**Kick-off: gun reciprocator for automatic powder booths**

Builders of coating lines keep asking us for a floor-standing machine that sweeps spray guns up and down while work passes on a conveyor. They order it at a fixed price with the booth, and their own fitters install it. We're a sheet-metal and machine shop and plan 100 a year.

**Work**
- Six guns, 30 kg with hoses, fixed at least 450 mm ahead of the tall part of the machine. Spacing, reach and tilt are set by hand.
- Stroke 1,500 mm, with turning points set by the operator; speed 5 to 40 m/min.
- Lowest gun position no higher than 1,050 mm above the floor.
- Two shifts a day, reversing all the time.
- A few times a week the machine moves at least 600 mm toward or away from the work, then stays put. It mustn't tip if someone pushes with 400 N at 1.5 m height.

**Room**
- Height at most 3,100 mm, under the ducts.
- Floor bay 1,400 mm wide and 2,400 mm deep, at any setting, without the guns.
- Mass at most 300 kg, for the fitters' hoist.

**Surroundings**
- Fine powder settles everywhere. The machine's body stands outside the classified zone.
- Metal near the guns must be earthed through no more than 1 megohm.
- Supply is 230 V single-phase, fused at 10 A. Electrics follow EN 60204-1.
- The booth's gate switch and emergency stop have two contacts each. Either must stop the machine, and a control fault mustn't drive it hard into its ends.

**Money and means**
- Factory cost at most EUR 4,000.
- No moulds or press tools. Our press brake folds up to 2 m.

# The design

## What the guns ask of the machine

The guns weigh 30 × 9.81 = 294 N. I put their fixing points 550 mm ahead of the column, which is 584 mm ahead of the lifting line. That gives 294 × 0.584 = 172 N·m of tipping moment. The carriage's own overhang adds an estimated 18, so I design for 190 N·m.

At 40 m/min the carriage moves at 667 mm/s. Powder sticks to grease, so the guide should run dry.

## Lifting, guiding and balancing

| Choice | Taken | Alternative | Why it loses |
|---|---|---|---|
| Lift | Toothed belt, reversing motor | 25 × 25 ball screw | 40 m/min needs 1,600 rpm; a 1.7 m span whirls near 1,100 |
| | | Chain with a driving dog | Its turning points are fixed |
| Guide | Acetal rollers on square tube | Ground rails with ball carriages | They need grease and a machined seat, against the cost aim |
| Balance | 18 kg inside the mast | 46 kg: carriage plus half the payload | About 1,050 long; with 1,660 of travel it needs 2,710 in a 2,196 mast |
| Openings | A slot in each side | One slot in front | It would face the overspray, with the belt right behind it |

The height adds up from the lower stop, whose top is at 474: buffer 50, cage 340, travel 1,660, buffer 50 and stop 20 reach 2,594. The top pulley and cover bring it to 2,800.

## A dry carriage on a plain tube

The mast is a 100 × 100 × 4 tube. With the carriage at the top of its stroke, 1,842 above the mast's foot, this moment alone leans it by 190,000 × 1,842² / (2 × 210,000 × 2.26 million) = 0.68 mm.

Eight 40 mm rollers surround it. The front and rear ones sit in tiers 276 apart, so the loaded pair bears 190 / 0.276 = 690 N each. On two 29 mm treads that is a contact pressure of about 25 MPa. Each 6000 bearing sees 345 N, against a static rating of 1.96 kN. Eccentric bushes move each roller 1 mm either way, because tube sizes vary.

A folded 6 mm yoke leaves through both 14 mm slots and carries the front plate. That plate is aluminium, 322 × 240 × 10: 2.1 kg, where steel would be 6.1.

The gun bar is 30 mm tube with a 4 mm wall. Three guns twist each side by 3 × 49 × 0.50 = 74 N·m. An 8 mm dowel in each clamp can bear this even with the arms fully forward: 91,000 / 30 = 3.0 kN, or 60 MPa in shear and 95 on the bar's wall, against S235's 235. The twist lets the outer guns droop about 3 mm.

## Belt force against load

A 0.75 kW brake motor gives 5.1 N·m. Through a 15:1 worm reducer at 80% that is 61 N·m. A 48-tooth 8 mm pulley has a pitch radius of 61 mm, so the belt pulls 1,000 N. One turn lifts 384 mm: 36 m/min at 50 Hz and 40 at 56 Hz, where 890 N remain.

The carriage is estimated at 31 kg. At rest the drive holds (31 + 30 − 18) × 9.81 = 422 N, which leaves 468 N at top speed for friction, seals and turning round. At its keyseats the 25 mm shaft sees about 61,000 / 2,790 = 22 MPa in torsion; bending and the notches come on top. Holding the load takes 422 × 0.061 / 15 = 1.7 N·m at the motor; its brake gives 10.

## Stopping before the ends

A limit switch trips 10 mm beyond the stroke, 70 ahead of a polyurethane buffer. The brake needs an estimated 65 mm from full speed. Two relays held in by these switches lie in the safety relay's channels, along with the booth's contacts and our stop button. The stop therefore works without the processor.

## Moving it by hand without tipping

A second motor for a few moves a week isn't worth its cost. Four vee wheels run on inverted angles, and four star-knob screws go down to the floor to hold the setting.

A 400 N push at 1.5 m plus the guns' overhang gives 766 N·m about the front wheels. A claw at each rear wheel reaches under the rail. Even without help from the trolley's weight, each claw bears 766 / 0.49 / 2 = 780 N. At the tip of its 30 × 5 toe, 11 mm out, this makes 69 MPa.

## Keeping powder out, and earthing what moves

Flocked rubber lips close the slots, and ground ploughs on the yoke part them. The console is sealed with foam tape. The inverter's fins hang through the deck into the drive box, which a fan cools through filter mats.

Acetal rollers insulate the carriage. An earth lead therefore runs through one cable chain to bare steel at both ends. Gun-bar and arm clamps stay unpainted.

## Pieces for 100 a year

| Pieces | Material | Process | What it asks of the shape |
|---|---|---|---|
| Column covers, console | DC01, 1.5 | laser, fold | Bends under 2 m: the front is 1,950 plus 430 |
| Deck, base plate, cheeks | S235, 10 to 12 | laser, tap, weld | Flat outlines |
| Mast, rails, posts | S235 | saw, drill, weld | Stock sections |
| Yoke | S235, 6 | laser, fold, grind | One sheet, two bends |
| Rollers | acetal | turn | Circlip grooves hold the bearings as the plastic grows |
| Wheels, drive shaft | C45 | turn; mill keyseats | Round profiles |
| Bushes, spacers | 11SMnPb30 | turn | Bar diameters |
| Clamps, front plate | aluminium 6061-T6 | saw, mill; laser | Straight bores |
| Gun arms | stainless 304 | saw, drill | Plain 25 mm tube |

Motor, reducer, pulleys, belt, bearings, inverter, switchgear, seals and cable chains are bought.

## Leads and hoses

The mains lead enters by a gland in the drive box's hatch and rises through a membrane in the deck. The upper limit switch's lead runs up the inside of the shells. The guns' hoses use two arched guides and two chains, 25 × 57 inside.

## Building and servicing

1. Anchor the rails, set the welded trolley on them and screw on the claws.
2. Fit the drive, mast and lower stop.
3. Slide the carriage over the mast and set its rollers.
4. Lower the counterweight, with the belt clamped in it, and park it with an M8 screw through the mast.
5. Fit the head and upper stop, clamp the belt's ends to the carriage, tension it and remove the parking screw.
6. Fit covers, electrics, hose guides, chains and gun bar.

For service, the cap comes off to reach the belt's tension screws, and the console's hood tilts back with two screws out.

## Check against the brief

- **Payload, 30 kg, and reach:** reach met, 550 mm against 450; lifting met by calculation, 422 N of 890. Arms slid fully forward raise the roller load by about a fifth; the acetal's allowable pressure isn't shown and must come from its maker.
- **Hand settings:** met. The two inner arms draw back only 50 mm, to keep clear of the chains.
- **Stroke and speed:** met by calculation, 1,500 mm and 40 m/min. The operator keys in the turning points at the panel, and an encoder on the drive shaft finds them; how exactly is to be tested. At 5 m/min the motor's own fan barely turns, so its temperature is to be tested.
- **Lowest gun:** met, 936 mm against 1,050.
- **Two shifts:** roller wear to be tested; the life of belt, reducer and shaft at up to 25,600 full strokes a day has yet to be calculated.
- **Hand travel:** met, 735 mm against 600; the floor screws' hold is to be tested.
- **Tipping:** for a forward push, claws met by calculation: with the arms fully forward, 72 MPa in the toe and 128 in the rail strip's lip, against 235. Sideways, 244 kg × 9.81 × 0.297 = 711 N·m hold against 600 if the mass is centred; its true centre must be found, and this and a backward push are to be tested. The rails are anchored only at their ends, so their lift is to be worked out and tested; they may need anchors between.
- **Height:** met, 2,804 mm over the screw heads, against 3,100.
- **Floor bay:** met, about 1,240 wide and 2,080 deep over both ends of travel with the arms fully forward, against 1,400 and 2,400.
- **Mass:** met by estimate, 255 kg against 300; to be weighed.
- **Powder:** seals and filters are to be tested.
- **Earthing:** to be tested.
- **Supply:** 1,100 W / 230 V = 4.8 A at unity power factor; the inverter's real input current is to be tested. Above 10 A it needs an input choke.
- **EN 60204-1 and stopping:** to be tested. Only 5 mm separates the braking distance from the buffer, the tightest margin here. Before release, the relays' drop-out times must be shown to fit; if they don't, the overrun must grow.
- **Cost:** not costed; a priced parts list must show whether EUR 4,000 holds. Rollers on plain tube, hand travel and a catalogue gear motor serve it.
- **Tooling:** met; the longest fold is 1,950 mm, against 2 m.

The chains bend to a 75 mm radius so that their loops stay slack down to the lower buffer. That is tight for powder hoses, and their wear needs watching. The buyer must be asked for their least bend radius; above 75, the chains must change.

design.py (build123d, millimetres) builds the pieces and their assembly, and ends with product, the parts list, where each made piece names the folder of its shop programs. Its other words: bodies: what moves as one, the first standing still; joins: how the copies of a body hold; joints: a tree, each at 0 in the pose drawn; stops: copies that meet at the end of a range; loops: pins that close a linkage; couples: gears, screws, belts and cables; cables: drawn only; order: each copy with the way it comes from, and how far; show: about six seconds of the product at work; stands: false if it is held, hung or bolted down; mounted: what a wall, door or bench holds; comes_out: pulls right out; limp: a chain's hinge; bends: pressed aside as the other moves; in_place: wound, tied or threaded where it sits; carries: the load of its use; yearly: how many are made in a year; spec: the ratings, loads, sizes and flows of such a product; drives: what moves each axis; tools: tool points with their payload; unit: two parts of one bought reducer or screw. Part 1 of 4:

FILE: design.py
"""Powder coating gun reciprocator, 1500 mm stroke. The guns point to -y; y = 0 is the front of the drive box."""

import math
from functools import cache

from build123d import *


HEIGHT = 2800
SHEET, FOLD = 1.5, 3  # covers: thickness, inner bend radius
CLEAR = {3: 3.4, 4: 4.5, 5: 5.5, 6: 6.6, 8: 9, 10: 11, 12: 13.5}  # ISO 273 medium
CLINCH_HOLE, STANDOFF_HOLE, STUD_HOLE = {3: 4.2, 4: 5.4, 5: 6.4}, {3: 4.2, 4: 7.1}, 6
LEAD_IN, WASHER_T = 0.5, 1.6
SIDES = (1, -1)

# Rails: an inverted angle on a flat strip, with a stop and an anchor tab at each end
GAUGE = 595
RAIL_FRONT, RAIL_BACK = -395, 900  # inner faces of the stops
STRIP_W, STRIP_T, ANCHOR_TAB, ANCHOR_EDGE = 45, 4, 33, 14
RAIL_FOOT_W, RAIL_FOOT_T = 20, 8  # the strip overhangs its foot, and the trolley's claws reach under it
STRIP_TOP = RAIL_FOOT_T + STRIP_T
TRACK_LEG, TRACK_T = 30, 3
RAIL_STOP_W, RAIL_STOP_T, RAIL_STOP_H = 40, 8, 50
RAIL_L, RAIL_Y = RAIL_BACK - RAIL_FRONT, (RAIL_BACK + RAIL_FRONT) / 2
STRIP_L = RAIL_L + 2 * ANCHOR_TAB
TRACK_TOP = STRIP_TOP + (TRACK_LEG + TRACK_T) * math.sqrt(0.5)

# Bearings (bore, outside, width, outside of the inner ring)
B6000, B6004 = (10, 26, 8, 15.1), (20, 42, 12, 27)

# Wheels under the base plate
WHEEL_D, WHEEL_W, WHEEL_ROOT, WHEEL_RELIEF, WHEEL_BORE, WHEEL_EDGE = 70, 30, 50, 3, 22, 1
WHEEL_SEAT = B6000[1] - 0.01  # M7, for bearing 6000
WHEEL_Y, WHEEL_Z = (30, 520), TRACK_TOP + WHEEL_ROOT / 2
LUG_T, LUG_W, LUG_GAP, LUG_NOSE = 6, 70, 40, 16
SPACER_D, SPACER_BORE = 14, 10.2
STACK_PLAY = 0.3  # lets a wheel or a roller with its spacers in between welded faces; its bolt then draws these up
CLAW_W, CLAW_T, CLAW_TOE, CLAW_TOE_T, CLAW_PLAY, CLAW_TOP, CLAW_EYE = 30, 9, 11, 5, 1, 35, 17.5
CLAW_SCREWS = [(side * 8, 24) for side in SIDES]

# Trolley and drive box
BASE_W, BASE_FRONT, BASE_BACK, BASE_T, BASE_Z = 660, -120, 620, 10, 115
JACK_X, JACK_Y, JACK_L, JACK_LIFT = 230, (-90, 590), 120, 12
BOX_W, BOX_L, DECK_T, DECK_Z = 380, 560, 12, 420
BOX_H = DECK_Z - DECK_T - BASE_Z
FRAME_X, FRAME_Y = BOX_W / 2 - SHEET, (SHEET, BOX_L - SHEET)
POST_LEG, POST_T, POST_HOLE = 30, 5, 14
FRAME_BAR_H, FRAME_BAR_T = 30, 5
SILL_H, SILL_T = 20, 3
PANEL_SCREW_Z, SIDE_SCREW_Y = (178, 396), (185, 375)
PANEL_EDGE, PANEL_Z = 6, (122, 407)
VENT_Y, VENT_Z, VENT_RINGS, VENT_SLOT, VENT_WEB = (180, 360), 290, (14, 24, 34, 44), 6, 4
FAN, FAN_T, FAN_HOLES, FILTER_T = 120, 25, 105, 10
HATCH_Y, HATCH_Z, HATCH_L, HATCH_H, HATCH_EDGE, HATCH_LAP = 390, 265, 270, 210, 12, 24
GLAND_HOLE, MAINS_GLAND = 16.2, (310, 215)

# Column
COLUMN_W, COLUMN_FRONT, COLUMN_BACK = 250, 15, 275
COLUMN_X, COLUMN_Y, COVER_TOP = COLUMN_W / 2, (COLUMN_FRONT + COLUMN_BACK) / 2, HEIGHT - SHEET
YOKE_Y, YOKE_T, YOKE_R = 60, 6, 8
SLOT_W = 14
SLOT = (YOKE_Y + (YOKE_T - SLOT_W) / 2, YOKE_Y + (YOKE_T + SLOT_W) / 2)
SEAM_Z, TOP_SEAM_Z = 1045, 2370
SEAL_Z, SEAL_OUT, SEAL_ROOT, SEAL_TIP, SEAL_FOOT, SEAL_FOOT_T = (440, 2668), 21, (5, 7.5), 1.5, 21, 2
SEAL_PARTED, SEAL_CLOSES, SEAL_CLIP, SEAL_CLIP_T = 4.3, 50, 17, 1.5
SHELL_SCREW_Y, COVER_SCREW_Y = (92, 235), 34
RIB_T, RIB_R, RIB_H, RIB_FRONT, SPLICE_H, SPLICE_ROW = 6, 8, 40, 82, 50, 13
FOOT_RIB_Z, TOP_SCREW_Z, TOP_SCREW_PLAY = DECK_Z + RIB_H / 2, 2682, 2.5
SPLICE_Z = (TOP_SEAM_Z - SPLICE_ROW, TOP_SEAM_Z + SPLICE_ROW)
SEAM_RIB_Z, SEAM_SCREW_X, SEAM_SCREW_Z = (968, 1070), 104, 1057
FOOT_BAR, FOOT_SCREW_X, FOOT_SCREW_Z = (220, 6, 25), 90, 433
STIFFENER, STIFFENER_Z, STIFFENER_SCREWS = (230, 70, 4), 2385, ((-99, 2), (-44, 22), (44, 22), (99, 2))
CAP_SCREW_X, CAP_SCREW_Y, CAP_PLAY, CAP_LOCK = 98, (45, 245), 0.5, 13.6
CLIP_Y, CLIP_Z, CLIP_OFF = 150, (650, 930, 1260, 1540, 1820, 2130, 2320), 9.5

# Mast
MAST, MAST_T, MAST_R, MAST_Y, MAST_TOP = 100, 4, 8, 171, 2628
MAST_FOOT, MAST_FOOT_T, MAST_BOLT_X, MAST_BOLT_Y, DOWEL, DOWEL_L = (200, 160), 12, 78, 58, 8, 20
MAST_Z = DECK_Z + MAST_FOOT_T
BELT_WAY = 44

# Belt drive, HTD 8M, 30 wide
BELT_PITCH, PULLEY_TEETH, BELT_W, BELT_T = 8, 48, 30, 2.2
PULLEY_D, PULLEY_W, GROOVE_D, GROOVE_DEPTH = 120.9, 34, 5.4, 3.5
FLANGE_D, FLANGE_T = 132, 2
PULLEY_Y, DRIVE_Z, IDLER_Z = MAST_Y - 61, 215, 2711
BELT_R = PULLEY_D / 2 + 0.05
HUB = PULLEY_W / 2 + FLANGE_T
LEAD = BELT_PITCH * PULLEY_TEETH
CLAMP_W, CLAMP_TEETH, CLAMP_T, CLAMP_HOLES, CLAMP_COVER_T = 60, 8, YOKE_Y - PULLEY_Y + BELT_R, (22, 20), 6
CLAMP_L, CLAMP_Z, CLAMP_MID = CLAMP_TEETH * BELT_PITCH, 4.5 * BELT_PITCH, -20

# Gear motor: size 63 worm reducer and IEC 80 B14 brake motor
CHEEK_X, CHEEK_T, BEARING_CHEEK_T, CHEEK_L = 34, 10, 12, 160
RATIO, WORM_CENTRES, REDUCER_W, REDUCER_HUB, REDUCER_INPUT = 15, 63, 106, 112, 95
SPIGOT, REDUCER_PCD, MOTOR_PCD, MOTOR_SHAFT, MOTOR_FLANGE_T = 80, 95, 100, 19, 8
REDUCER_X = CHEEK_X + CHEEK_T + REDUCER_W / 2
MOTOR_Y, MOTOR_Z, TERMINALS = PULLEY_Y + REDUCER_INPUT, DRIVE_Z + WORM_CENTRES, (65, 105)
SHAFT_D, COLLAR_D, SHAFT_SPACER_D, SHAFT_SPACER_BORE, STUB_D, SHAFT_PLAY = 25, 32, 40, 25.2, 6, 0.02
SHAFT_END, COLLAR_X, JOURNAL_X, STUB_X = REDUCER_X + REDUCER_HUB / 2 - 1, -44, -81, -93
KEY_W, KEY_H, KEY_SEAT, KEYWAY_TOP = 8, 7, 4, 15.8  # DIN 6885 A 8 x 7
PULLEY_KEY_L, REDUCER_KEY_L = 32, 70
END_WASHER_D, END_WASHER_T, END_TAP, END_DRILL = 36, 4, 22, 27
BEARING_BOLTS, BEARING_FOOT, BEARING_WASHER_T, SHAFT_WAY, DRIVER_WAY = 99, 14, 2.5, 40, 15  # UCFL205
ENCODER_X, ENCODER_PLATE, ENCODER_POSTS, ENCODER_PCD, ENCODER_PILOT = -115, (50, 120, 3), 96, 30, 20
ENCODER_POST_L = -ENCODER_X - ENCODER_PLATE[2] - CHEEK_X - CHEEK_T
RESISTOR_AT, RESISTOR_HOLES, EARTH_AT, LUG_STACK = (-115, 385), 250, (-30, 500), (0.7, 0.8)
ENTRY_AT, ENTRY_D = (-30, 470), 63
ENTRY_WAYS = {"mains": (13, 12, 8), "motor": (-9, 12, 9), "resistor": (-19, -2, 6), "thermal switch": (-12, -16, 4), "brake": (2, -19, 5), "fan": (0, -4, 4), "earth": (2, 21, 4), "encoder": (16, -7, 5)}

# Leads that lie outside
LEAD_D = 8
SIGNAL_PLUG, MAINS_PLUG = (268, 508, BASE_Z + 12), (60, 595, BASE_Z + 18)
COIL_AT, COIL_R, COIL_TILT, COIL_TURNS = (405, 420, 160), 75, 35, 2.5

# Head
HEAD_T, HEAD_W, HEAD_FOOT, HEAD_NOSE, HEAD_SCREW_Y, HEAD_SCREW_Z, HEAD_DOWEL_Z, HEAD_DOWEL_L = 10, 90, 2564, 80, 30, 2610, 2576, 12
TOP_T, TOP_R, TOP_L, TOP_LEG, EYE_Y = 5, 5, 246, 130, 190
CHEEK_SCREW_Y, CHEEK_SCREW_HOLE, CHEEK_TAP, CHEEK_DRILL = (140, 205), 7, 14, 17
AXLE_SEAT_L, AXLE_END_D, IDLER_SEAT = 44, 19.8, B6004[1] - 0.02  # N7, for bearing 6004 in aluminium
AXLE_L, TENSION_X, TENSION_TRAVEL, IDLER_BORE, AXLE_SPACER_D, AXLE_SPACER_BORE, AXLE_FLOAT = 164, 70, 12, 37, 26, 20.5, 0.5

# Carriage
# A limit switch trips TRIP beyond the working stroke, 70 ahead of its buffer. From 667 mm/s the brake needs 65: 33 while it falls in, 32 to take up 64 J.
BAR_Z, STROKE, LOWEST, TRIP, OVERRUN, HOME = 964, 1500, -60, 10, 80, 50
LIFT = (LOWEST - OVERRUN, LOWEST + STROKE + OVERRUN)
CAGE_H, CAGE_DROP, CAGE_T, CAGE_IN, CAGE_LEG, CAGE_POST_T, CAGE_FLANGE = 340, 130, 6, 54, 35, 4, 40
CAGE_Z, CAGE_OUT = BAR_Z - CAGE_DROP, CAGE_IN + CAGE_LEG
CAGE_BAR_H, CAGE_BAR_T, CAGE_BAR_Z = 20, MAST_Y - CAGE_OUT - YOKE_Y - YOKE_T, -100
ROLLER_D, ROLLER_L, ROLLER_BAND, ROLLER_WAIST, ROLLER_BORE, ROLLER_SEAT, ROLLER_EDGE = 40, 84, 30, 34, 22, 12, 1
ROLLER_SEAT_D = B6000[1] - 0.1  # bearing 6000 stays tight in the acetal when that is 35 K warmer
CIRCLIP_D, CIRCLIP_T, CIRCLIP_GROOVE = 27.2, 1.2, 1.3  # DIN 472 26
ROLLER_OUT, ROLLER_TIERS = (MAST + ROLLER_D) / 2 - 0.03, (138, 103)  # the rollers are set lightly against the mast
ROLLER_SPAN, ROLLER_COLLAR_D, ROLLER_COLLAR_T = ROLLER_L - 2 * ROLLER_SEAT, 20, 4
ROLLER_FLOAT = 0.25  # from a bearing to its shoulder and to its circlip: the acetal grows more than the steel tube
ROLLER_SHOULDER, ROLLER_CLIP = ROLLER_SPAN / 2 - ROLLER_FLOAT, ROLLER_SPAN / 2 + B6000[2] + ROLLER_FLOAT
ECCENTRIC, ECCENTRIC_HOLE, ECCENTRIC_D, ECCENTRIC_L, ECCENTRIC_EDGE, ECCENTRIC_BORE, ECCENTRIC_FLATS, ECCENTRIC_HEAD = 1, 14, 13.95, 3.5, 0.3, 10.1, 17, 4
YOKE_X, YOKE_FRONT, YOKE_WING_H, FLAG_X, YOKE_RIM, SOCKET_WAY = 156, 20, 220, 114, 22, 28
YOKE_FOOT = -CAGE_DROP - CAGE_H / 2 - CAGE_FLANGE
YOKE_SCREW_X, YOKE_SCREW_Z = (-76, -25, 25, 76), CAGE_H / 2 + 30
PLOUGH_X, PLOUGH_H, PLOUGH_TIP, PLOUGH_ANGLE = (120, 140), 30, 1, 5
SIDE_LEGS, SIDE_T, SIDE_H, SIDE_SCREW_AT = (60, 40), 5, 228, (34, (-95, -65, 65, 95))
FRONT_W, FRONT_H, FRONT_T, FRONT_Y = 2 * (YOKE_X + SIDE_T), 240, 10, 3
CORNER_BOLT, SPARE_HOLES, SPARE_D = (138, 100), ((37, 100), (112, 37)), 10
CHAIN_BAR_T, CHAIN_BAR_H, CHAIN_BAR_LUG, CHAIN_BAR_SCREW = 6, 36, 17, (112, -104)

# Stops on the mast; a buffer can give 35 before anything else meets
STOP_L, STOP_W, STOP_T, STOP_BOLT_X, BUFFER_D, BUFFER_H, BUFFER_Y = 160, 35, 20, 68, 40, 50, -4
STOP_DOWEL_X, DOWEL_OUT, DOWEL_PLAY = 28, 3.5, 0.2
STOP_Y = MAST_Y - MAST / 2 - STOP_W / 2
STOP_Z = tuple(CAGE_Z + end + way * (CAGE_H / 2 + BUFFER_H + STOP_T / 2) for end, way in zip(LIFT, (-1, 1)))
SWITCH_PLATE_T, SWITCH_X, SWITCH_ARM, SWITCH_SLOT, SWITCH_SCREW_X, SWITCH_TAP, SWITCH_DRILL = 3, 104, 23, (50, 155), 48, 12, 15
SWITCH_FACE = YOKE_Y + YOKE_T + 2  # beside the cage, 2 behind the yoke; the switch sees 4
LIMIT_Z = (BAR_Z + LOWEST - TRIP + YOKE_FOOT, BAR_Z + LOWEST + STROKE + TRIP + YOKE_WING_H / 2)
HOME_Z = BAR_Z + LOWEST + HOME + YOKE_FOOT

# Counterweight inside the mast
WEIGHT_W, WEIGHT_L, WEIGHT_T, WEIGHT_Z, WEIGHT_CLAMP_Z, WEIGHT_TAP, WEIGHT_SINK = 80, 390, (30, 40), 2207, 18 * BELT_PITCH, 15, 13.5
SHOE_T, SHOE_W, SHOE_PLAY, SHOE_HOLES, SHOE_TAP, SHOE_DRILL = 12, 35, 1, (25, 27), 14, 18
EYE_TAP, EYE_DRILL, PARK_Z = 16, 21, WEIGHT_Z - LIFT[0]
INNER_STRAND = PULLEY_Y + BELT_R
WEIGHT_Y = (INNER_STRAND - CLAMP_T - WEIGHT_T[0] / 2, INNER_STRAND + BELT_T + WEIGHT_T[1] / 2)
SHOE_Y = (MAST_Y - SHOE_HOLES[1] - WEIGHT_Y[0], MAST_Y + SHOE_HOLES[1] - WEIGHT_Y[1])

# Gun bar and arms
BAR_D, BAR_WALL, BAR_L = 30, 4, 1230
SADDLE_X, SADDLE_W, SADDLE_H, SADDLE_T, SADDLE_GAP, SADDLE_HOLES, SADDLE_CHAMFER = 37, 45, 80, 24, 2, (13, 28), 3
BAR_Y = FRONT_Y - FRONT_T - SADDLE_T - SADDLE_GAP / 2
CROSS, CROSS_BELOW, CROSS_ABOVE, CROSS_CENTRES, CROSS_SLIT, CROSS_SCREW_X, CROSS_SCREW_END = 45, 32, 60, 31, 2, 13, 8
ARM_X = tuple(side * (200 + 195 * n) for side in SIDES for n in range(3))
ARM_D, ARM_WALL, ARM_L, ARM_TAIL, ARM_MITRE, ARM_HOLES = 25, 2.5, 580, 140, 55, (28, 68)
MOUNT_T, MOUNT_IN, MOUNT_OUT, MOUNT_TIP, MOUNT_SLOT = 8, (17.5, 90), (25, 125), 14, (40, 8.5)
CLAMP_PLAY, PLUG_T = 0.2, 3
BAR_PIN_L, BAR_PIN_DEPTH = 40, 20.5  # a dowel through the bar in each clamp bears the guns' torque
ARM_PIN_D, ARM_PIN_L, ARM_PIN_Y = 4, 30, 365  # a pin lets the two inner arms draw back 50 only, clear of the chains
GUN_Y = BAR_Y + ARM_TAIL - ARM_L - MOUNT_OUT[1] / 2

# Cable chains, 25 x 57 inside
CHAIN_X, CHAIN_W, CHAIN_H, CHAIN_PITCH, CHAIN_WALL, CHAIN_PIN, CHAIN_RUNG = 190, 75, 35, 40, 9, 10, (14, 5)
CHAIN_DOWN, CHAIN_BEND, CHAIN_UP = 31, 10, 0  # links in each run
CHAIN_R = 75  # where the links stop: the loop hangs wider, and draws in as the carriage goes down to its buffer
CHAIN_RANGE = (-3, int(2 * math.degrees(math.asin(CHAIN_PITCH / 2 / CHAIN_R))))  # degrees that a link bends
CHAIN_LINKS, CHAIN_STEP = CHAIN_DOWN + CHAIN_BEND + CHAIN_UP, 180 / CHAIN_BEND
TONGUE_T, TONGUE_HOLES, TONGUE_UP, TONGUE_WINDOW, CHAIN_DIVIDER = 4, 24, 40, (36, 46), (4, 28)
CHAIN_EARTH, CHAIN_LEAD_X = (9, 38), 14  # the earth lead's own screw, in the window of a tongue
MOVING_Y, MOVING_Z = FRONT_Y - CHAIN_H / 2, BAR_Z - 174
FIXED_Y = MOVING_Y + CHAIN_PITCH / math.sin(math.radians(CHAIN_STEP / 2))
FIXED_Z = MOVING_Z + (CHAIN_DOWN - CHAIN_UP) * CHAIN_PITCH

# Hose guides
GUIDE_T, GUIDE_W, GUIDE_DEPTH, ARCH_R, ARCH_Z, GUIDE_TAIL, GUIDE_LEG, GUIDE_LEAN = 2, 77, 42, 85, 2088, 40, 1110, 6
ARCH_Y = FIXED_Y + CHAIN_H / 2 + GUIDE_T + ARCH_R
GUIDE_POST, GUIDE_POST_T, GUIDE_POST_X, GUIDE_SCREW_X, GUIDE_POST_Z, GUIDE_TIE = 30, 15, 92, 103, (1025, 2065), 44
GUIDE_POST_Y, GUIDE_POST_L = COLUMN_BACK + GUIDE_POST_T / 2, CHAIN_X + GUIDE_W / 2 + GUIDE_T - GUIDE_POST_X
LID_WINDOWS, LID_WINDOW_L, LID_RIM = (210, 545), 160, 5

# Console and panel
CONSOLE_W, CONSOLE_BACK, CONSOLE_KNEE, CONSOLE_TOP, CONSOLE_SLOPE, CONSOLE_LIP = 240, 520, 823, 973, 37, 28
SLOPE_L = (CONSOLE_TOP - CONSOLE_KNEE) / math.sin(math.radians(CONSOLE_SLOPE))
CONSOLE_BROW = CONSOLE_BACK - SLOPE_L * math.cos(math.radians(CONSOLE_SLOPE))
CONSOLE_SCREW, HINGE_X, HINGE_W, HINGE_T, HINGE_LEAF, HINGE_KNUCKLE, HINGE_HOLES = (90, 990), 70, 40, 2, 28, 6, (11, 19)
GASKET_W, GASKET_T, HOOD_GAP, PANEL_GASKET_T, PANEL_GAP = 12, 3, 2, 1.5, 1  # foam, squeezed by a third
STOP_BUTTON_AT, ISOLATOR_AT, RELEASE_AT, SIGNAL_GLAND_AT, BUTTON_HOLE = (455, 740), (455, 640), (390, 640), (340, 545), 22.3
SENSOR_GLANDS, SENSOR_GLAND_HOLE, SENSOR_LEAD_D = ((100, 485), (100, 512), (-100, 485)), 12.2, 4
STUD_AT, HOOD_STAY_AT, GEAR_STAY_AT = (455, 490), (320, 920), (70, 855)
BARREL_L, BLOCK_BACK, STOP_BLOCK, ISOLATOR_BLOCK = 26, 14, (30, 40, 36), (48, 48, 45)
PANEL, PANEL_WINDOW, PANEL_CUT, PANEL_SCREWS = (190, 160), (166, 136), (164, 134), (89, 74)
BEZEL_T, FACE_T, FOIL_T = 5, 2, 0.2
BOARD, BOARD_T, BOARD_DROP = (156, 126), 1.6, 8
BOARD_HOLES = ((-72, -57), (72, -57), (-72, 57), (72, 57), (-3, 21), (-3, -31))
PANEL_ROWS, PANEL_COLUMNS, BOTTOM_ROW, KEY_PITCH = (34, 8, -18), (-26, 48), -44, 14
READOUT, KEY_D = (22.5, 14), 9
READOUTS = (*((u, v) for v in PANEL_ROWS for u in PANEL_COLUMNS if (u, v) != (PANEL_COLUMNS[1], PANEL_ROWS[2])), (PANEL_COLUMNS[0], BOTTOM_ROW))
KEYS = (*((u - 23 - n * KEY_PITCH, v) for u, v in READOUTS[:5] for n in (1, 0)), (PANEL_COLUMNS[1] - 23 - KEY_PITCH, PANEL_ROWS[2]))
OFF_KEY, ON_KEY = (PANEL_COLUMNS[0] - 28, BOTTOM_ROW), (PANEL_COLUMNS[0] + 28, BOTTOM_ROW)
SOCKETS = (*((21 * (n - 2.5), 55) for n in range(6)), (26, -55), (47, -55))

# Switchgear inside the console
GEAR_PLATE, GEAR_PLATE_Z, GEAR_STANDOFF, GEAR_HOLES = (224, 340, 2), 700, 10, (100, 158)
GEAR_Y = COLUMN_BACK - SHEET + GEAR_STANDOFF + GEAR_PLATE[2]
INVERTER_AT, INVERTER_HOLES, INVERTER_BODY, INVERTER_FINS, INVERTER_FLANGE_T = (-25, 378), (68, 36), (118, 72, 94), (116, 60, 40), 4
DIN_L, DIN_Z, DIN_HOLES = 210, (605, 765), (-95, 0, 95)  # EN 60715 35 x 7.5
DIN_GEAR = {"Signal terminals": (DIN_Z[0], -60), "Breaker": (DIN_Z[0], 5), "Terminal strip": (DIN_Z[0], 60),
            "Limit relay": (DIN_Z[1], -74, -56), "Safety relay": (DIN_Z[1], -32), "Contactor": (DIN_Z[1], 6), "Brake relay": (DIN_Z[1], 39), "Power supply": (DIN_Z[1], 78)}

THROUGH = 3000
PLANES = {"x": Plane.YZ, "y": Plane.XZ, "z": Plane.XY}


# Features. A sketch across x has the axes y, z; across y it has x, z; across z it has x, y.

def prism(sketch, axis, start=-THROUGH, end=THROUGH, mode=Mode.ADD):
    way = -1 if axis == "y" else 1
    extrude(PLANES[axis].offset(way * start) * sketch, amount=way * (end - start), dir=PLANES[axis].z_dir, mode=mode)


def rod(axis, d, start, end, spots=((0, 0),), mode=Mode.ADD):
    with BuildSketch() as circles:
        with Locations(*spots):
            Circle(d / 2)
    prism(circles.sketch, axis, start, end, mode)


def holes(axis, d, spots=((0, 0),), start=-THROUGH, end=THROUGH):
    rod(axis, d, start, end, spots, Mode.SUBTRACT)


def pad(axis, width, height, start, end, spots=((0, 0),), radius=0, mode=Mode.ADD):
    with BuildSketch() as shapes:
        with Locations(*spots):
            RectangleRounded(width, height, radius) if radius else Rectangle(width, height)
    prism(shapes.sketch, axis, start, end, mode)


def windows(axis, width, height, spots=((0, 0),), radius=0, start=-THROUGH, end=THROUGH):
    pad(axis, width, height, start, end, spots, radius, Mode.SUBTRACT)


def outline(*corners):
    """A polygon; a corner (u, v, r) is rounded."""
    with BuildSketch() as shape:
        with BuildLine():
            Polyline(*(c[:2] for c in corners), close=True)
        make_face()
        for u, v, radius in (c for c in corners if len(c) == 3):
            fillet(shape.vertices().sort_by_distance((u, v, 0))[0], radius)
    return shape.sketch


def folded(line, thickness, radius):
    """The section of a folded sheet that lies to the left of a line."""
    points = [Vector(p) for p in line]
    ways = [(b - a).normalized() for a, b in zip(points, points[1:])]
    near, far = [], []
    for point, before, after in zip(points, ways[:1] + ways, ways + ways[-1:]):
        turn = before.cross(after).Z
        other = point + Vector(0, 0, 1).cross(before + after) * (thickness / (1 + before.dot(after)))
        radii = ((), ()) if abs(turn) < 1e-9 else ((radius + thickness,), (radius,))[::1 if turn > 0 else -1]
        near.append((point.X, point.Y, *radii[0]))
        far.append((other.X, other.Y, *radii[1]))
    return outline(*near, *far[::-1])


def angle_section(long, short, wall):
    return outline((0, 0), (long, 0), (long, wall), (wall, wall), (wall, short), (0, short))


def turned(*profile):
    """Revolves a profile of (radius, z) about z."""
    revolve(Plane.XZ * outline(*profile), Axis.Z)


def hexagon(flats, start, end, mode=Mode.ADD):
    with BuildSketch() as shape:
        RegularPolygon(flats / 2, 6, major_radius=False)
    prism(shape.sketch, "z", start, end, mode)


def slot(length, width):
    with BuildSketch() as shape:
        SlotOverall(length, width)
    return shape.sketch


def grid(u, v, centre=(0, 0)):
    return [(centre[0] + a * u, centre[1] + b * v) for a in SIDES for b in SIDES]


def ring(pcd, count, first=0):
    return [(pcd / 2 * math.cos(math.radians(first + 360 * n / count)), pcd / 2 * math.sin(math.radians(first + 360 * n / count))) for n in range(count)]


def shifted(spots, u, v):
    return [(a - u, b - v) for a, b in spots]


# Rails

def rail_flat(width, thickness):
    with BuildPart() as flat:
        pad("z", width, STRIP_L, 0, thickness)
        holes("z", CLEAR[8], [(0, side * (STRIP_L / 2 - ANCHOR_EDGE)) for side in SIDES])
    return flat.part


def make_rail_foot():
    return rail_flat(RAIL_FOOT_W, RAIL_FOOT_T)


def make_rail_strip():
    return rail_flat(STRIP_W, STRIP_T)


def make_rail_angle():
    with BuildPart() as angle:
        prism(angle_section(TRACK_LEG, TRACK_LEG, TRACK_T), "z", -RAIL_L / 2, RAIL_L / 2)
    return angle.part


def make_rail_stop():
    with BuildPart() as stop:
        pad("y", RAIL_STOP_W, RAIL_STOP_H, -RAIL_STOP_T / 2, RAIL_STOP_T / 2, [(0, RAIL_STOP_H / 2)], 2)
    return stop.part


# Trolley

JACKS = [(side * JACK_X, y) for y in JACK_Y for side in SIDES]
RESISTOR_SCREWS = [(RESISTOR_AT[0], RESISTOR_AT[1] + side * RESISTOR_HOLES / 2) for side in SIDES]
MAST_BOLTS = grid(MAST_BOLT_X, MAST_BOLT_Y)
MAST_DOWELS = [(side * MAST_BOLT_X, 0) for side in SIDES]
HINGE_SCREW_X = [side * HINGE_X + way * HINGE_HOLES[0] for side in SIDES for way in SIDES]
DECK_HINGE_SCREWS = [(x, CONSOLE_BACK + SHEET + HINGE_HOLES[1]) for x in HINGE_SCREW_X]
HOOD_HINGE_SCREWS = [(x, DECK_Z + HINGE_HOLES[1]) for x in HINGE_SCREW_X]
INVERTER_SCREWS = grid(*INVERTER_HOLES, INVERTER_AT)


def make_base_plate():
    with BuildPart() as plate:
        pad("z", BASE_W, BASE_BACK - BASE_FRONT, -BASE_T, 0, [(0, (BASE_BACK + BASE_FRONT) / 2)], 5)
        holes("z", 10, JACKS)
        holes("z", 5, RESISTOR_SCREWS)
        holes("z", 6, [EARTH_AT])
    return plate.part


def lug_blank():
    top = BASE_Z - BASE_T - WHEEL_Z
    prism(outline((-LUG_W / 2, top), (-LUG_NOSE, -LUG_NOSE, 12), (LUG_NOSE, -LUG_NOSE, 12), (LUG_W / 2, top)), "x", -LUG_T / 2, LUG_T / 2)
    holes("x", 10.3)


def make_wheel_lug():
    with BuildPart() as lug:
        lug_blank()
    return lug.part


def make_claw_lug():
    with BuildPart() as lug:
        lug_blank()
        holes("x", 6, CLAW_SCREWS)
    return lug.part


CLAW_LIP = RAIL_FOOT_T - CLAW_PLAY - WHEEL_Z


def make_rail_claw():
    """About the axle of a rear wheel, on the face of its lug. The toe runs under the rail's strip and keeps the trolley from tipping forward."""
    sole = CLAW_LIP - CLAW_TOE_T
    with BuildPart() as claw:
        prism(outline((-CLAW_T, CLAW_TOP), (-CLAW_T, sole), (CLAW_TOE, sole), (CLAW_TOE, CLAW_LIP), (0, CLAW_LIP), (0, CLAW_TOP)), "y", -CLAW_W / 2, CLAW_W / 2)
        holes("x", CLAW_EYE)  # over the head of the wheel's bolt
        holes("x", CLEAR[6], CLAW_SCREWS)
    return claw.part


def make_wheel():
    rim, half, root, relief, seat = WHEEL_D / 2, WHEEL_W / 2, WHEEL_ROOT / 2, WHEEL_RELIEF / 2, WHEEL_SEAT / 2
    side = [(WHEEL_BORE / 2, half - B6000[2]), (seat, half - B6000[2]), (seat, half - LEAD_IN), (seat + LEAD_IN, half), (rim - WHEEL_EDGE, half), (rim, half - WHEEL_EDGE),
            (rim, rim - root), (root + relief, relief), (root - 1, relief)]
    with BuildPart() as wheel:
        turned(*side, *((r, -z) for r, z in side[::-1]))
    return wheel.part


def spacer(outside, bore, length):
    with BuildPart() as tube:
        rod("z", outside, 0, length)
        holes("z", bore)
    return tube.part


def make_wheel_tube():
    return spacer(SPACER_D, SPACER_BORE, WHEEL_W - 2 * B6000[2])


def make_wheel_spacer():
    return spacer(SPACER_D, SPACER_BORE, (LUG_GAP - WHEEL_W - STACK_PLAY) / 2)


def make_corner_post():
    spots = [(POST_HOLE, z - BASE_Z) for z in PANEL_SCREW_Z]
    with BuildPart() as post:
        prism(angle_section(POST_LEG, POST_LEG, POST_T), "z", 0, BOX_H)
        holes("x", 5, spots)
        holes("y", 5, spots)
    return post.part


def frame_bar(length, screws):
    with BuildPart() as bar:
        pad("y", length, FRAME_BAR_H, 0, FRAME_BAR_T, [(0, -FRAME_BAR_H / 2)])
        holes("y", 5, [(u, PANEL_SCREW_Z[1] - BASE_Z - BOX_H) for u in screws])
    return bar.part


END_BAR_L, SIDE_BAR_L = 2 * (FRAME_X - POST_LEG), FRAME_Y[1] - FRAME_Y[0] - 2 * POST_LEG


def make_front_bar():
    return frame_bar(END_BAR_L, [0])


def make_side_bar():
    return frame_bar(SIDE_BAR_L, [y - BOX_L / 2 for y in SIDE_SCREW_Y])


def sill(length):
    with BuildPart() as bar:
        pad("y", length, SILL_H, 0, SILL_T, [(0, SILL_H / 2)])
    return bar.part


def make_end_sill():
    return sill(END_BAR_L)


def make_side_sill():
    return sill(SIDE_BAR_L)


def make_deck():
    with BuildPart() as deck:
        pad("z", BOX_W, BOX_L, -DECK_T, 0, [(0, BOX_L / 2)], 2)
        windows("z", BELT_WAY, PULLEY_D + 26, [(0, PULLEY_Y)], 6)
        holes("z", ENTRY_D, [ENTRY_AT])
        windows("z", INVERTER_FINS[0] + 4, INVERTER_FINS[1] + 4, [INVERTER_AT], 3)
        holes("z", 4, INVERTER_SCREWS)
        holes("z", 12, shifted(MAST_BOLTS, 0, -MAST_Y))
        holes("z", DOWEL, shifted(MAST_DOWELS, 0, -MAST_Y))
        holes("z", 5, DECK_HINGE_SCREWS)
    return deck.part


REDUCER_SCREWS = ring(REDUCER_PCD, 4, 45)
BEARING_SCREWS = [(side * BEARING_BOLTS / 2, 0) for side in SIDES]
ENCODER_SCREWS = [(0, side * ENCODER_POSTS / 2) for side in SIDES]


def cheek_blank(thickness):
    pad("x", CHEEK_L, BOX_H, -thickness / 2, thickness / 2, [(0, BASE_Z + BOX_H / 2 - DRIVE_Z)])


def make_reducer_cheek():
    with BuildPart() as cheek:
        cheek_blank(CHEEK_T)
        holes("x", SPIGOT + 0.4)
        holes("x", CLEAR[8], REDUCER_SCREWS)
    return cheek.part


def make_bearing_cheek():
    with BuildPart() as cheek:
        cheek_blank(BEARING_CHEEK_T)
        holes("x", SHAFT_WAY)
        holes("x", DRIVER_WAY, REDUCER_SCREWS)
        holes("x", 12, BEARING_SCREWS)
        holes("x", 6, ENCODER_SCREWS)
    return cheek.part


END_SCREWS = [(side * (FRAME_X - POST_HOLE), z) for side in SIDES for z in PANEL_SCREW_Z]
FRONT_SCREWS = [*END_SCREWS, (0, PANEL_SCREW_Z[1])]
SIDE_SCREWS = [*((y, z) for y in (FRAME_Y[0] + POST_HOLE, FRAME_Y[1] - POST_HOLE) for z in PANEL_SCREW_Z), *((y, PANEL_SCREW_Z[1]) for y in SIDE_SCREW_Y)]
HATCH_SCREWS = grid(HATCH_L / 2 - HATCH_EDGE, HATCH_H / 2 - HATCH_EDGE, (HATCH_Y, HATCH_Z))
FILTER_SCREWS, FAN_SCREWS = (grid(FAN_HOLES / 2, FAN_HOLES / 2, (y, VENT_Z)) for y in VENT_Y)
PANEL_MID = sum(PANEL_Z) / 2


def panel_blank(axis, length, middle, screws):
    pad(axis, length - 2 * PANEL_EDGE, PANEL_Z[1] - PANEL_Z[0], -SHEET / 2, SHEET / 2, radius=2)
    holes(axis, CLEAR[5], shifted(screws, middle, PANEL_MID))


def make_front_panel():
    with BuildPart() as panel:
        panel_blank("y", BOX_W, 0, FRONT_SCREWS)
    return panel.part


def make_rear_panel():
    with BuildPart() as panel:
        panel_blank("y", BOX_W, 0, END_SCREWS)
    return panel.part


def make_vent_panel():
    web = VENT_WEB * math.sqrt(0.5)
    with BuildPart() as panel:
        panel_blank("x", BOX_L, BOX_L / 2, SIDE_SCREWS)
        with BuildSketch(mode=Mode.PRIVATE) as vents:
            for near in VENT_RINGS:
                far = near + VENT_SLOT
                with Locations(*shifted([(y, VENT_Z) for y in VENT_Y], BOX_L / 2, PANEL_MID)), PolarLocations(0, 4):
                    Polygon((near, web - near), (far, web - far), (far, far - web), (near, near - web), align=None)
        prism(vents.sketch, "x", mode=Mode.SUBTRACT)
        holes("x", CLEAR[4], shifted(FILTER_SCREWS + FAN_SCREWS, BOX_L / 2, PANEL_MID))
    return panel.part


def make_hatch_panel():
    with BuildPart() as panel:
        panel_blank("x", BOX_L, BOX_L / 2, SIDE_SCREWS)
        windows("x", HATCH_L - 2 * HATCH_LAP, HATCH_H - 2 * HATCH_LAP, shifted([(HATCH_Y, HATCH_Z)], BOX_L / 2, PANEL_MID), 8)
        holes("x", CLINCH_HOLE[5], shifted(HATCH_SCREWS, BOX_L / 2, PANEL_MID))
    return panel.part


def make_hatch():
    with BuildPart() as hatch:
        pad("x", HATCH_L, HATCH_H, 0, SHEET, radius=3)
        holes("x", CLEAR[5], shifted(HATCH_SCREWS, HATCH_Y, HATCH_Z))
        holes("x", GLAND_HOLE, shifted([MAINS_GLAND], HATCH_Y, HATCH_Z))
    return hatch.part


# Drive

def belt_groove():
    """HTD 8M, with rounded edges; its mouth lies at u = 0 and looks toward +u."""
    r, tip = GROOVE_D / 2, GROOVE_DEPTH - GROOVE_D / 2
    with BuildSketch() as groove:
        with BuildLine():
            ThreePointArc((-tip, r), (-GROOVE_DEPTH, 0), (-tip, -r))
            for side in SIDES:
                TangentArc((-tip, side * r), (0, side * (r + tip)), tangent=(1, 0))
            Polyline((0, r + tip), (1, r + tip), (1, -r - tip), (0, -r - tip))
        make_face()
    return groove.sketch


def pulley_blank():
    """The toothed rim between its two flanges."""
    groove = belt_groove()
    rod("z", PULLEY_D, -PULLEY_W / 2, PULLEY_W / 2)
    with BuildSketch() as grooves:
        with PolarLocations(PULLEY_D / 2, PULLEY_TEETH):
            add(groove)
    prism(grooves.sketch, "z", mode=Mode.SUBTRACT)
    for side in SIDES:
        rod("z", FLANGE_D, side * PULLEY_W / 2, side * HUB)


def make_drive_pulley():
    with BuildPart() as pulley:
        pulley_blank()
        holes("z", SHAFT_D)
        chamfer(pulley.edges().filter_by(GeomType.CIRCLE).filter_by(lambda e: abs(e.radius - SHAFT_D / 2) < 0.01), LEAD_IN)
        windows("z", KEYWAY_TOP, KEY_W, [(KEYWAY_TOP / 2, 0)])
    return pulley.part


def make_top_pulley():
    with BuildPart() as pulley:
        pulley_blank()
        holes("z", IDLER_BORE)
        for side in SIDES:
            holes("z", IDLER_SEAT, start=side * (HUB - B6004[2]), end=side * HUB)
        chamfer(pulley.edges().filter_by(GeomType.CIRCLE).filter_by(lambda e: abs(e.radius - IDLER_SEAT / 2) < 0.01 and abs(e.arc_center.Z) > HUB - 0.01), LEAD_IN)
    return pulley.part


SHAFT_KEYS = ((0, PULLEY_KEY_L), (REDUCER_X, REDUCER_KEY_L))


def make_drive_shaft():
    seat, collar, stub, c = (SHAFT_D - SHAFT_PLAY) / 2, COLLAR_D / 2, STUB_D / 2, LEAD_IN
    with BuildPart() as shaft:
        turned((0, STUB_X), (stub - c, STUB_X), (stub, STUB_X + c), (stub, JOURNAL_X), (seat - c, JOURNAL_X), (seat, JOURNAL_X + c), (seat, COLLAR_X), (collar, COLLAR_X),
               (collar, -HUB), (seat, -HUB), (seat, SHAFT_END - c), (seat - c, SHAFT_END), (0, SHAFT_END))
        for z, length in SHAFT_KEYS:
            prism(Pos(0, z) * Rot(0, 0, 90) * slot(length, KEY_W), "x", SHAFT_D / 2 - KEY_SEAT, SHAFT_D, Mode.SUBTRACT)
        holes("z", 8, start=SHAFT_END - END_TAP)
        holes("z", 6.8, start=SHAFT_END - END_DRILL)
    return shaft.part


def make_shaft_spacer():
    with BuildPart() as tube:
        rod("z", SHAFT_SPACER_D, 0, REDUCER_X - REDUCER_HUB / 2 - HUB)
        holes("z", SHAFT_SPACER_BORE)
        windows("z", KEYWAY_TOP, KEY_W, [(KEYWAY_TOP / 2, 0)])
    return tube.part


def make_end_washer():
    return spacer(END_WASHER_D, CLEAR[8], END_WASHER_T)


def make_encoder_post():
    return spacer(SPACER_D, CLEAR[6], ENCODER_POST_L)


def make_encoder_plate():
    with BuildPart() as plate:
        pad("x", *ENCODER_PLATE[:2], 0, ENCODER_PLATE[2], radius=8)
        holes("x", ENCODER_PILOT + 0.3)
        holes("x", CLEAR[3], ring(ENCODER_PCD, 3))
        holes("x", CLEAR[6], ENCODER_SCREWS)
    return plate.part


# Mast, stops and head

HEAD_SCREWS, HEAD_DOWELS = ([(side * HEAD_SCREW_Y, z) for side in SIDES] for z in (HEAD_SCREW_Z, HEAD_DOWEL_Z))
CHEEK_SCREWS = [(side * (MAST + HEAD_T) / 2, y) for side in SIDES for y in CHEEK_SCREW_Y]
CAP_SCREWS = [(side * CAP_SCREW_X, y) for side in SIDES for y in CAP_SCREW_Y]
TENSION_SCREWS = [(side * TENSION_X, PULLEY_Y) for side in SIDES]
STOP_DOWELS = [(side * STOP_DOWEL_X, 0) for side in SIDES]


def make_mast():
    with BuildPart() as mast:
        pad("z", MAST, MAST, 0, MAST_TOP - MAST_Z, radius=MAST_R)
        windows("z", MAST - 2 * MAST_T, MAST - 2 * MAST_T, radius=MAST_R - MAST_T)
        holes("x", CLEAR[8], shifted(HEAD_SCREWS, 0, MAST_Z))
        holes("x", DOWEL + DOWEL_PLAY, shifted(HEAD_DOWELS, 0, MAST_Z))
        holes("y", CLEAR[8], [(0, PARK_Z - MAST_Z)], end=0)  # an M8 screw parks the counterweight here while the carriage rests on its buffer
        holes("y", DOWEL + DOWEL_PLAY, [(x, z - MAST_Z) for z in STOP_Z for x, _ in STOP_DOWELS], end=0)
    return mast.part


def make_mast_foot():
    with BuildPart() as foot:
        pad("z", *MAST_FOOT, 0, MAST_FOOT_T, radius=10)
        windows("z", BELT_WAY, BELT_WAY, radius=6)
        holes("z", CLEAR[12], MAST_BOLTS)
        holes("z", DOWEL + 0.1, MAST_DOWELS)
    return foot.part


STOP_BOLTS = [(side * STOP_BOLT_X, 0) for side in SIDES]


def make_stop_bar():
    with BuildPart() as bar:
        pad("z", STOP_L, STOP_W, -STOP_T / 2, STOP_T / 2)
        holes("y", CLEAR[8], STOP_BOLTS)
        holes("y", 5, [(SWITCH_SCREW_X, 0)], end=SWITCH_TAP - STOP_W / 2)
        holes("y", 4.2, [(SWITCH_SCREW_X, 0)], end=SWITCH_DRILL - STOP_W / 2)
        holes("y", DOWEL, STOP_DOWELS)
        holes("z", 8, [(0, BUFFER_Y)])
    return bar.part


def make_stop_strap():
    with BuildPart() as strap:
        pad("z", STOP_L, STOP_T, -STOP_T / 2, STOP_T / 2)
        holes("y", 8, STOP_BOLTS)
    return strap.part


def make_switch_plate():
    left, inner, outer, half, (near, far) = SWITCH_SCREW_X - 9, SWITCH_X - SWITCH_ARM / 2, SWITCH_X + SWITCH_ARM / 2, STOP_T / 2, SWITCH_SLOT
    with BuildPart() as plate:
        prism(outline((left, -half, 3), (outer, -half, 5), (outer, far + 12, 5), (inner, far + 12, 5), (inner, half, 3), (left, half, 3)), "y", -SWITCH_PLATE_T, 0)
        holes("y", CLEAR[8], STOP_BOLTS[:1])
        holes("y", CLEAR[5], [(SWITCH_SCREW_X, 0)])
        prism(Pos(SWITCH_X, (near + far) / 2) * Rot(0, 0, 90) * slot(far - near + 12.3, 12.3), "y", mode=Mode.SUBTRACT)  # the switches are set along it
    return plate.part


CHEEK_H = COVER_TOP - TOP_T - HEAD_FOOT


def make_head_cheek():
    """Dowelled and bolted flat on its side of the mast, whatever the tube's width. The axle drops into its fork."""
    half, nose, axle, fork = HEAD_W / 2, HEAD_NOSE - MAST_Y, IDLER_Z - HEAD_FOOT, B6004[0] + 0.3
    screws = [(0, y - MAST_Y) for y in CHEEK_SCREW_Y]
    with BuildPart() as cheek:
        prism(outline((-half, 0, 5), (half, 0, 5), (half, CHEEK_H), (nose, CHEEK_H), (nose, axle - 45, 10), (-half, axle - 85, 10)), "x", -HEAD_T / 2, HEAD_T / 2)
        prism(Pos(PULLEY_Y - MAST_Y, CHEEK_H) * Rot(0, 0, 90) * slot(2 * (CHEEK_H - axle + TENSION_TRAVEL) + fork, fork), "x", mode=Mode.SUBTRACT)
        holes("x", CLEAR[8], shifted(HEAD_SCREWS, 0, HEAD_FOOT))
        holes("x", DOWEL, shifted(HEAD_DOWELS, 0, HEAD_FOOT))
        holes("z", 5, screws, start=CHEEK_H - CHEEK_TAP)
        holes("z", 4.2, screws, start=CHEEK_H - CHEEK_DRILL)
    return cheek.part


def make_top_plate():
    half = COLUMN_X - SHEET
    with BuildPart() as plate:
        prism(folded([(half, -TOP_LEG), (half, 0), (-half, 0), (-half, -TOP_LEG)], TOP_T, TOP_R), "y", -TOP_L / 2, TOP_L / 2)
        holes("x", 5, shifted([(y, TOP_SCREW_Z) for y in (COVER_SCREW_Y, *SHELL_SCREW_Y)], COLUMN_Y, COVER_TOP))
        holes("z", CHEEK_SCREW_HOLE, shifted(CHEEK_SCREWS, 0, COLUMN_Y))
        holes("z", 5, shifted(CAP_SCREWS, 0, COLUMN_Y))
        holes("z", CLEAR[8], shifted(TENSION_SCREWS, 0, COLUMN_Y))
        holes("z", 17, shifted([(0, EYE_Y)], 0, COLUMN_Y))  # over the weld nut that takes the M16 eye bolt for transport
    return plate.part


def make_top_axle():
    r, end, half = (B6004[0] - SHAFT_PLAY) / 2, AXLE_END_D / 2, AXLE_L / 2
    side = [(0, half), (end - LEAD_IN, half), (end, half - LEAD_IN), (end, AXLE_SEAT_L / 2 + 1), (r, AXLE_SEAT_L / 2)]
    with BuildPart() as axle:
        turned(*side, *((radius, -z) for radius, z in side[::-1]))
        holes("x", 8, [(0, side * TENSION_X) for side in SIDES])
    return axle.part


def make_axle_tube():
    return spacer(AXLE_SPACER_D, AXLE_SPACER_BORE, 2 * (HUB - B6004[2]))


def make_axle_spacer():
    return spacer(AXLE_SPACER_D, AXLE_SPACER_BORE, MAST / 2 - HUB - AXLE_FLOAT)


# Carriage

def make_cage_post():
    with BuildPart() as post:
        prism(angle_section(CAGE_LEG, CAGE_LEG, CAGE_POST_T), "z", CAGE_T - CAGE_H / 2, CAGE_H / 2 - CAGE_T)
        for axis, tier in zip("xy", ROLLER_TIERS):
            holes(axis, ECCENTRIC_HOLE, [(ROLLER_OUT - CAGE_IN, side * (tier - ECCENTRIC)) for side in SIDES])
    return post.part


def make_cage_plate():
    front = YOKE_Y + YOKE_T - MAST_Y
    with BuildPart() as plate:
        prism(folded([(front, CAGE_FLANGE), (front, -CAGE_T), (CAGE_OUT, -CAGE_T)], CAGE_T, YOKE_R), "x", -CAGE_OUT, CAGE_OUT)
        windows("z", 2 * CAGE_IN, 2 * CAGE_IN, radius=6)
        holes("y", 6, [(x, YOKE_SCREW_Z - CAGE_H / 2) for x in YOKE_SCREW_X])
    return plate.part


def make_cage_bar():
    with BuildPart() as bar:
        pad("y", 2 * CAGE_OUT, CAGE_BAR_H, 0, CAGE_BAR_T)
        holes("y", 6, [(x, 0) for x in YOKE_SCREW_X])
    return bar.part


def make_eccentric_bush():
    """One bears each end of a roller's bolt. Turned alike, the two move the roller up to 1 toward or from the mast; the bolt then locks them."""
    r = ECCENTRIC_D / 2
    with BuildPart() as bush:
        turned((0, -ECCENTRIC_L), (r - ECCENTRIC_EDGE, -ECCENTRIC_L), (r, ECCENTRIC_EDGE - ECCENTRIC_L), (r, 0), (0, 0))
        hexagon(ECCENTRIC_FLATS, 0, ECCENTRIC_HEAD)
        holes("z", ECCENTRIC_BORE, [(ECCENTRIC, 0)])
    return bush.part


def make_roller():
    rim, half, seat, clip = ROLLER_D / 2, ROLLER_L / 2, ROLLER_SEAT_D / 2, ROLLER_CLIP
    side = [(ROLLER_BORE / 2, ROLLER_SHOULDER), (seat, ROLLER_SHOULDER), (seat, clip), (CIRCLIP_D / 2, clip), (CIRCLIP_D / 2, clip + CIRCLIP_GROOVE), (seat, clip + CIRCLIP_GROOVE),
            (seat, half - LEAD_IN), (seat + LEAD_IN, half), (rim - ROLLER_EDGE, half), (rim, half - ROLLER_EDGE), (rim, half - ROLLER_BAND), (ROLLER_WAIST / 2, half - ROLLER_BAND)]
    with BuildPart() as roller:
        turned(*side, *((r, -z) for r, z in side[::-1]))
    return roller.part


def make_roller_tube():
    return spacer(SPACER_D, SPACER_BORE, ROLLER_SPAN)


ROLLER_SPACER_L = CAGE_IN - ROLLER_SPAN / 2 - B6000[2] - STACK_PLAY / 2


def make_roller_spacer():
    with BuildPart() as tube:
        rod("z", SPACER_D, 0, ROLLER_SPACER_L)
        rod("z", ROLLER_COLLAR_D, ROLLER_SPACER_L - ROLLER_COLLAR_T, ROLLER_SPACER_L)
        holes("z", SPACER_BORE)
    return tube.part


YOKE_SCREWS = [(x, z) for z in (YOKE_SCREW_Z - CAGE_DROP, CAGE_BAR_Z, -YOKE_SCREW_Z - CAGE_DROP) for x in YOKE_SCREW_X]
SIDE_PLATE_SCREWS = [(SIDE_SCREW_AT[0], z) for z in SIDE_SCREW_AT[1]]


def clamp_screws(distance, middle=0):
    return [spot for side in SIDES for spot in grid(*CLAMP_HOLES, (0, middle + side * distance))]


PLOUGH_Z = YOKE_WING_H / 2 + PLOUGH_H

def make_yoke(ground=True):
    """About the gun bar's level. Its edges beside the cage work the switches; a ground plough above and below each wing parts the slot's lips."""
    wing, front, (near, far) = YOKE_WING_H / 2, YOKE_FRONT - YOKE_Y, PLOUGH_X
    half = [(FLAG_X, YOKE_FOOT, 3), (FLAG_X, -wing), (near, -wing), (near, -PLOUGH_Z), (far, -PLOUGH_Z), (far, -wing), (YOKE_X + 1, -wing),
            (YOKE_X + 1, wing), (far, wing), (far, PLOUGH_Z), (near, PLOUGH_Z), (near, wing)]
    low, high, cut = YOKE_FOOT + YOKE_RIM, -wing - 5, (YOKE_T - PLOUGH_TIP) / 2
    run = cut / math.tan(math.radians(PLOUGH_ANGLE))
    with BuildPart() as yoke:
        prism(folded([(YOKE_X, front), (YOKE_X, YOKE_T), (-YOKE_X, YOKE_T), (-YOKE_X, front)], YOKE_T, YOKE_R), "z", YOKE_FOOT, PLOUGH_Z)
        prism(outline(*half, *((-x, *rest) for x, *rest in half[::-1])), "y", mode=Mode.INTERSECT)
        windows("y", 2 * CAGE_OUT, high - low, [(0, (low + high) / 2)], 15)
        holes("y", SOCKET_WAY, [(side * ROLLER_OUT, ROLLER_TIERS[1] - CAGE_DROP) for side in SIDES])  # to the upper side rollers
        holes("y", CLEAR[6], YOKE_SCREWS)
        holes("y", 6, clamp_screws(CLAMP_Z, CLAMP_MID))
        holes("x", 6, shifted(SIDE_PLATE_SCREWS, YOKE_Y, 0))
        for end in SIDES if ground else ():
            for face, way in ((0, 1), (YOKE_T, -1)):
                bevel = outline((face, end * PLOUGH_Z), (face + way * cut, end * PLOUGH_Z), (face, end * (PLOUGH_Z - run)))
                for side in SIDES:
                    prism(bevel, "x", side * near, side * far, Mode.SUBTRACT)
    return yoke.part


CLAMP_GROOVES = [(n - (CLAMP_TEETH - 1) / 2) * BELT_PITCH for n in range(CLAMP_TEETH)]


def make_belt_clamp():
    groove = belt_groove()
    with BuildPart() as clamp:
        pad("z", CLAMP_W, CLAMP_L, -CLAMP_T, 0)
        for y in CLAMP_GROOVES:
            prism(Pos(y, 0) * Rot(0, 0, 90) * groove, "x", mode=Mode.SUBTRACT)
        holes("z", CLEAR[6], grid(*CLAMP_HOLES))
    return clamp.part


def make_clamp_cover():
    with BuildPart() as cover:
        pad("y", CLAMP_W + 4, CLAMP_L, -CLAMP_COVER_T, 0, radius=4)
        holes("y", CLEAR[6], grid(*CLAMP_HOLES))
    return cover.part


def make_side_plate():
    with BuildPart() as plate:
        prism(angle_section(SIDE_LEGS[1], SIDE_LEGS[0], SIDE_T), "z", -SIDE_H / 2, SIDE_H / 2)
        holes("x", CLEAR[6], shifted(SIDE_PLATE_SCREWS, FRONT_Y, 0))
        holes("y", CLEAR[8], [(FRONT_W / 2 - CORNER_BOLT[0], side * CORNER_BOLT[1]) for side in SIDES])
    return plate.part


SADDLE_SCREWS = [spot for side in SIDES for spot in grid(*SADDLE_HOLES, (side * SADDLE_X, 0))]
CHAIN_BAR_SCREWS = [(side * CHAIN_BAR_SCREW[0], CHAIN_BAR_SCREW[1]) for side in SIDES]
TONGUE_X = [side * CHAIN_X + way * TONGUE_HOLES for side in SIDES for way in SIDES]


def make_front_plate():
    with BuildPart() as plate:
        pad("y", FRONT_W, FRONT_H, -FRONT_T, 0, radius=3)
        holes("y", CLEAR[8], grid(*CORNER_BOLT))
        holes("y", SPARE_D, [spot for u, v in SPARE_HOLES for spot in grid(u, v)])
        holes("y", CLEAR[6], CHAIN_BAR_SCREWS)
        holes("y", 6, SADDLE_SCREWS)
    return plate.part


def make_chain_bar():
    level, end, (x, z), lug = MOVING_Z + TONGUE_UP - BAR_Z, CHAIN_X + CHAIN_W / 2, CHAIN_BAR_SCREW, CHAIN_BAR_LUG / 2
    top = level + CHAIN_BAR_H / 2
    half = [(end, top - CHAIN_BAR_H, 3), (end, top, 3), (x + lug, top), (x + lug, z + 10, 4), (x - lug - 4, z + 10, 4), (x - lug - 4, top)]
    with BuildPart() as bar:
        prism(outline(*half, *((-u, *rest) for u, *rest in half[::-1])), "y", 0, CHAIN_BAR_T)
        holes("y", 6, CHAIN_BAR_SCREWS)
        holes("y", 5, [*((u, level) for u in TONGUE_X), (CHAIN_X + CHAIN_EARTH[0], MOVING_Z + CHAIN_EARTH[1] - BAR_Z)])
    return bar.part


# Counterweight

SHOE_SCREWS = [(side * SHOE_HOLES[0], SHOE_HOLES[1]) for side in SIDES]


def weight_bar(thickness, shoe_y):
    pad("z", WEIGHT_W, thickness, -WEIGHT_L / 2, WEIGHT_L / 2)
    for side in SIDES:
        for d, depth in ((6, SHOE_TAP), (5, SHOE_DRILL)):
            holes("z", d, [(x, shoe_y) for x, _ in SHOE_SCREWS], side * (WEIGHT_L / 2 - depth), side * WEIGHT_L / 2)


def make_front_weight():
    with BuildPart() as weight:
        weight_bar(WEIGHT_T[0], SHOE_Y[0])
        holes("y", 6, clamp_screws(WEIGHT_CLAMP_Z), start=WEIGHT_T[0] / 2 - WEIGHT_TAP)
        holes("y", 5, clamp_screws(WEIGHT_CLAMP_Z))
        holes("y", 8)  # for the parking screw
    return weight.part


def make_rear_weight():
    with BuildPart() as weight:
        weight_bar(WEIGHT_T[1], SHOE_Y[1])
        for d, depth in ((8, EYE_TAP), (6.8, EYE_DRILL)):  # an M8 eye bolt lifts the weight out when the belt is changed
            holes("z", d, [(0, SHOE_Y[1])], start=WEIGHT_L / 2 - depth)
        with Locations(Plane.XZ.offset(-WEIGHT_T[1] / 2).reverse()), Locations(*clamp_screws(WEIGHT_CLAMP_Z)):
            CounterSinkHole(CLEAR[6] / 2, WEIGHT_SINK / 2, counter_sink_angle=90)  # ISO 10642 M6
    return weight.part


def make_guide_shoe():
    half = MAST / 2 - MAST_T - SHOE_PLAY
    with BuildPart() as shoe:
        prism(outline((-half, half - SHOE_W, 3), (half, half - SHOE_W, 3), (half, half, 6), (-half, half, 6)), "z", 0, SHOE_T)
        holes("z", CLEAR[6], SHOE_SCREWS)
        holes("z", CLEAR[8], [(0, SHOE_HOLES[1])])
    return shoe.part


# Gun bar

def make_gun_bar():
    with BuildPart() as bar:
        rod("x", BAR_D, -BAR_L / 2, BAR_L / 2)
        holes("x", BAR_D - 2 * BAR_WALL)
        holes("y", DOWEL, [(side * SADDLE_X, 0) for side in SIDES])
    return bar.part


def make_bar_clamp():
    with BuildPart() as half:
        pad("z", SADDLE_T, SADDLE_H, -SADDLE_W / 2, SADDLE_W / 2, [((SADDLE_T + SADDLE_GAP) / 2, 0)])
        chamfer(half.edges().filter_by(Axis.Z).group_by(Axis.X)[-1], SADDLE_CHAMFER)
        holes("z", BAR_D + CLAMP_PLAY)
        holes("x", CLEAR[6], grid(*SADDLE_HOLES[::-1]))
        r = (DOWEL + DOWEL_PLAY) / 2
        revolve(outline((0, 0), (0, r), (BAR_PIN_DEPTH, r), (BAR_PIN_DEPTH + 0.6 * r, 0)), Axis.X, mode=Mode.SUBTRACT)
    return half.part


BAR_PINCH = [(side * CROSS_SCREW_X, CROSS_SCREW_END - CROSS_BELOW) for side in SIDES]
ARM_PINCH = [(side * CROSS_SCREW_X, CROSS_ABOVE - CROSS_SCREW_END) for side in SIDES]


def make_cross_clamp():
    with BuildPart() as clamp:
        pad("z", CROSS, CROSS, -CROSS_BELOW, CROSS_ABOVE)
        holes("x", BAR_D + CLAMP_PLAY)
        holes("y", ARM_D + CLAMP_PLAY, [(0, CROSS_CENTRES)])
        windows("z", CROSS, CROSS_SLIT, start=-CROSS_BELOW, end=0)
        windows("z", CROSS_SLIT, CROSS, start=CROSS_CENTRES, end=CROSS_ABOVE)
        holes("y", 6, BAR_PINCH)
        holes("y", CLEAR[6], BAR_PINCH, end=0)
        holes("x", 6, ARM_PINCH)
        holes("x", CLEAR[6], ARM_PINCH, start=0)
    return clamp.part
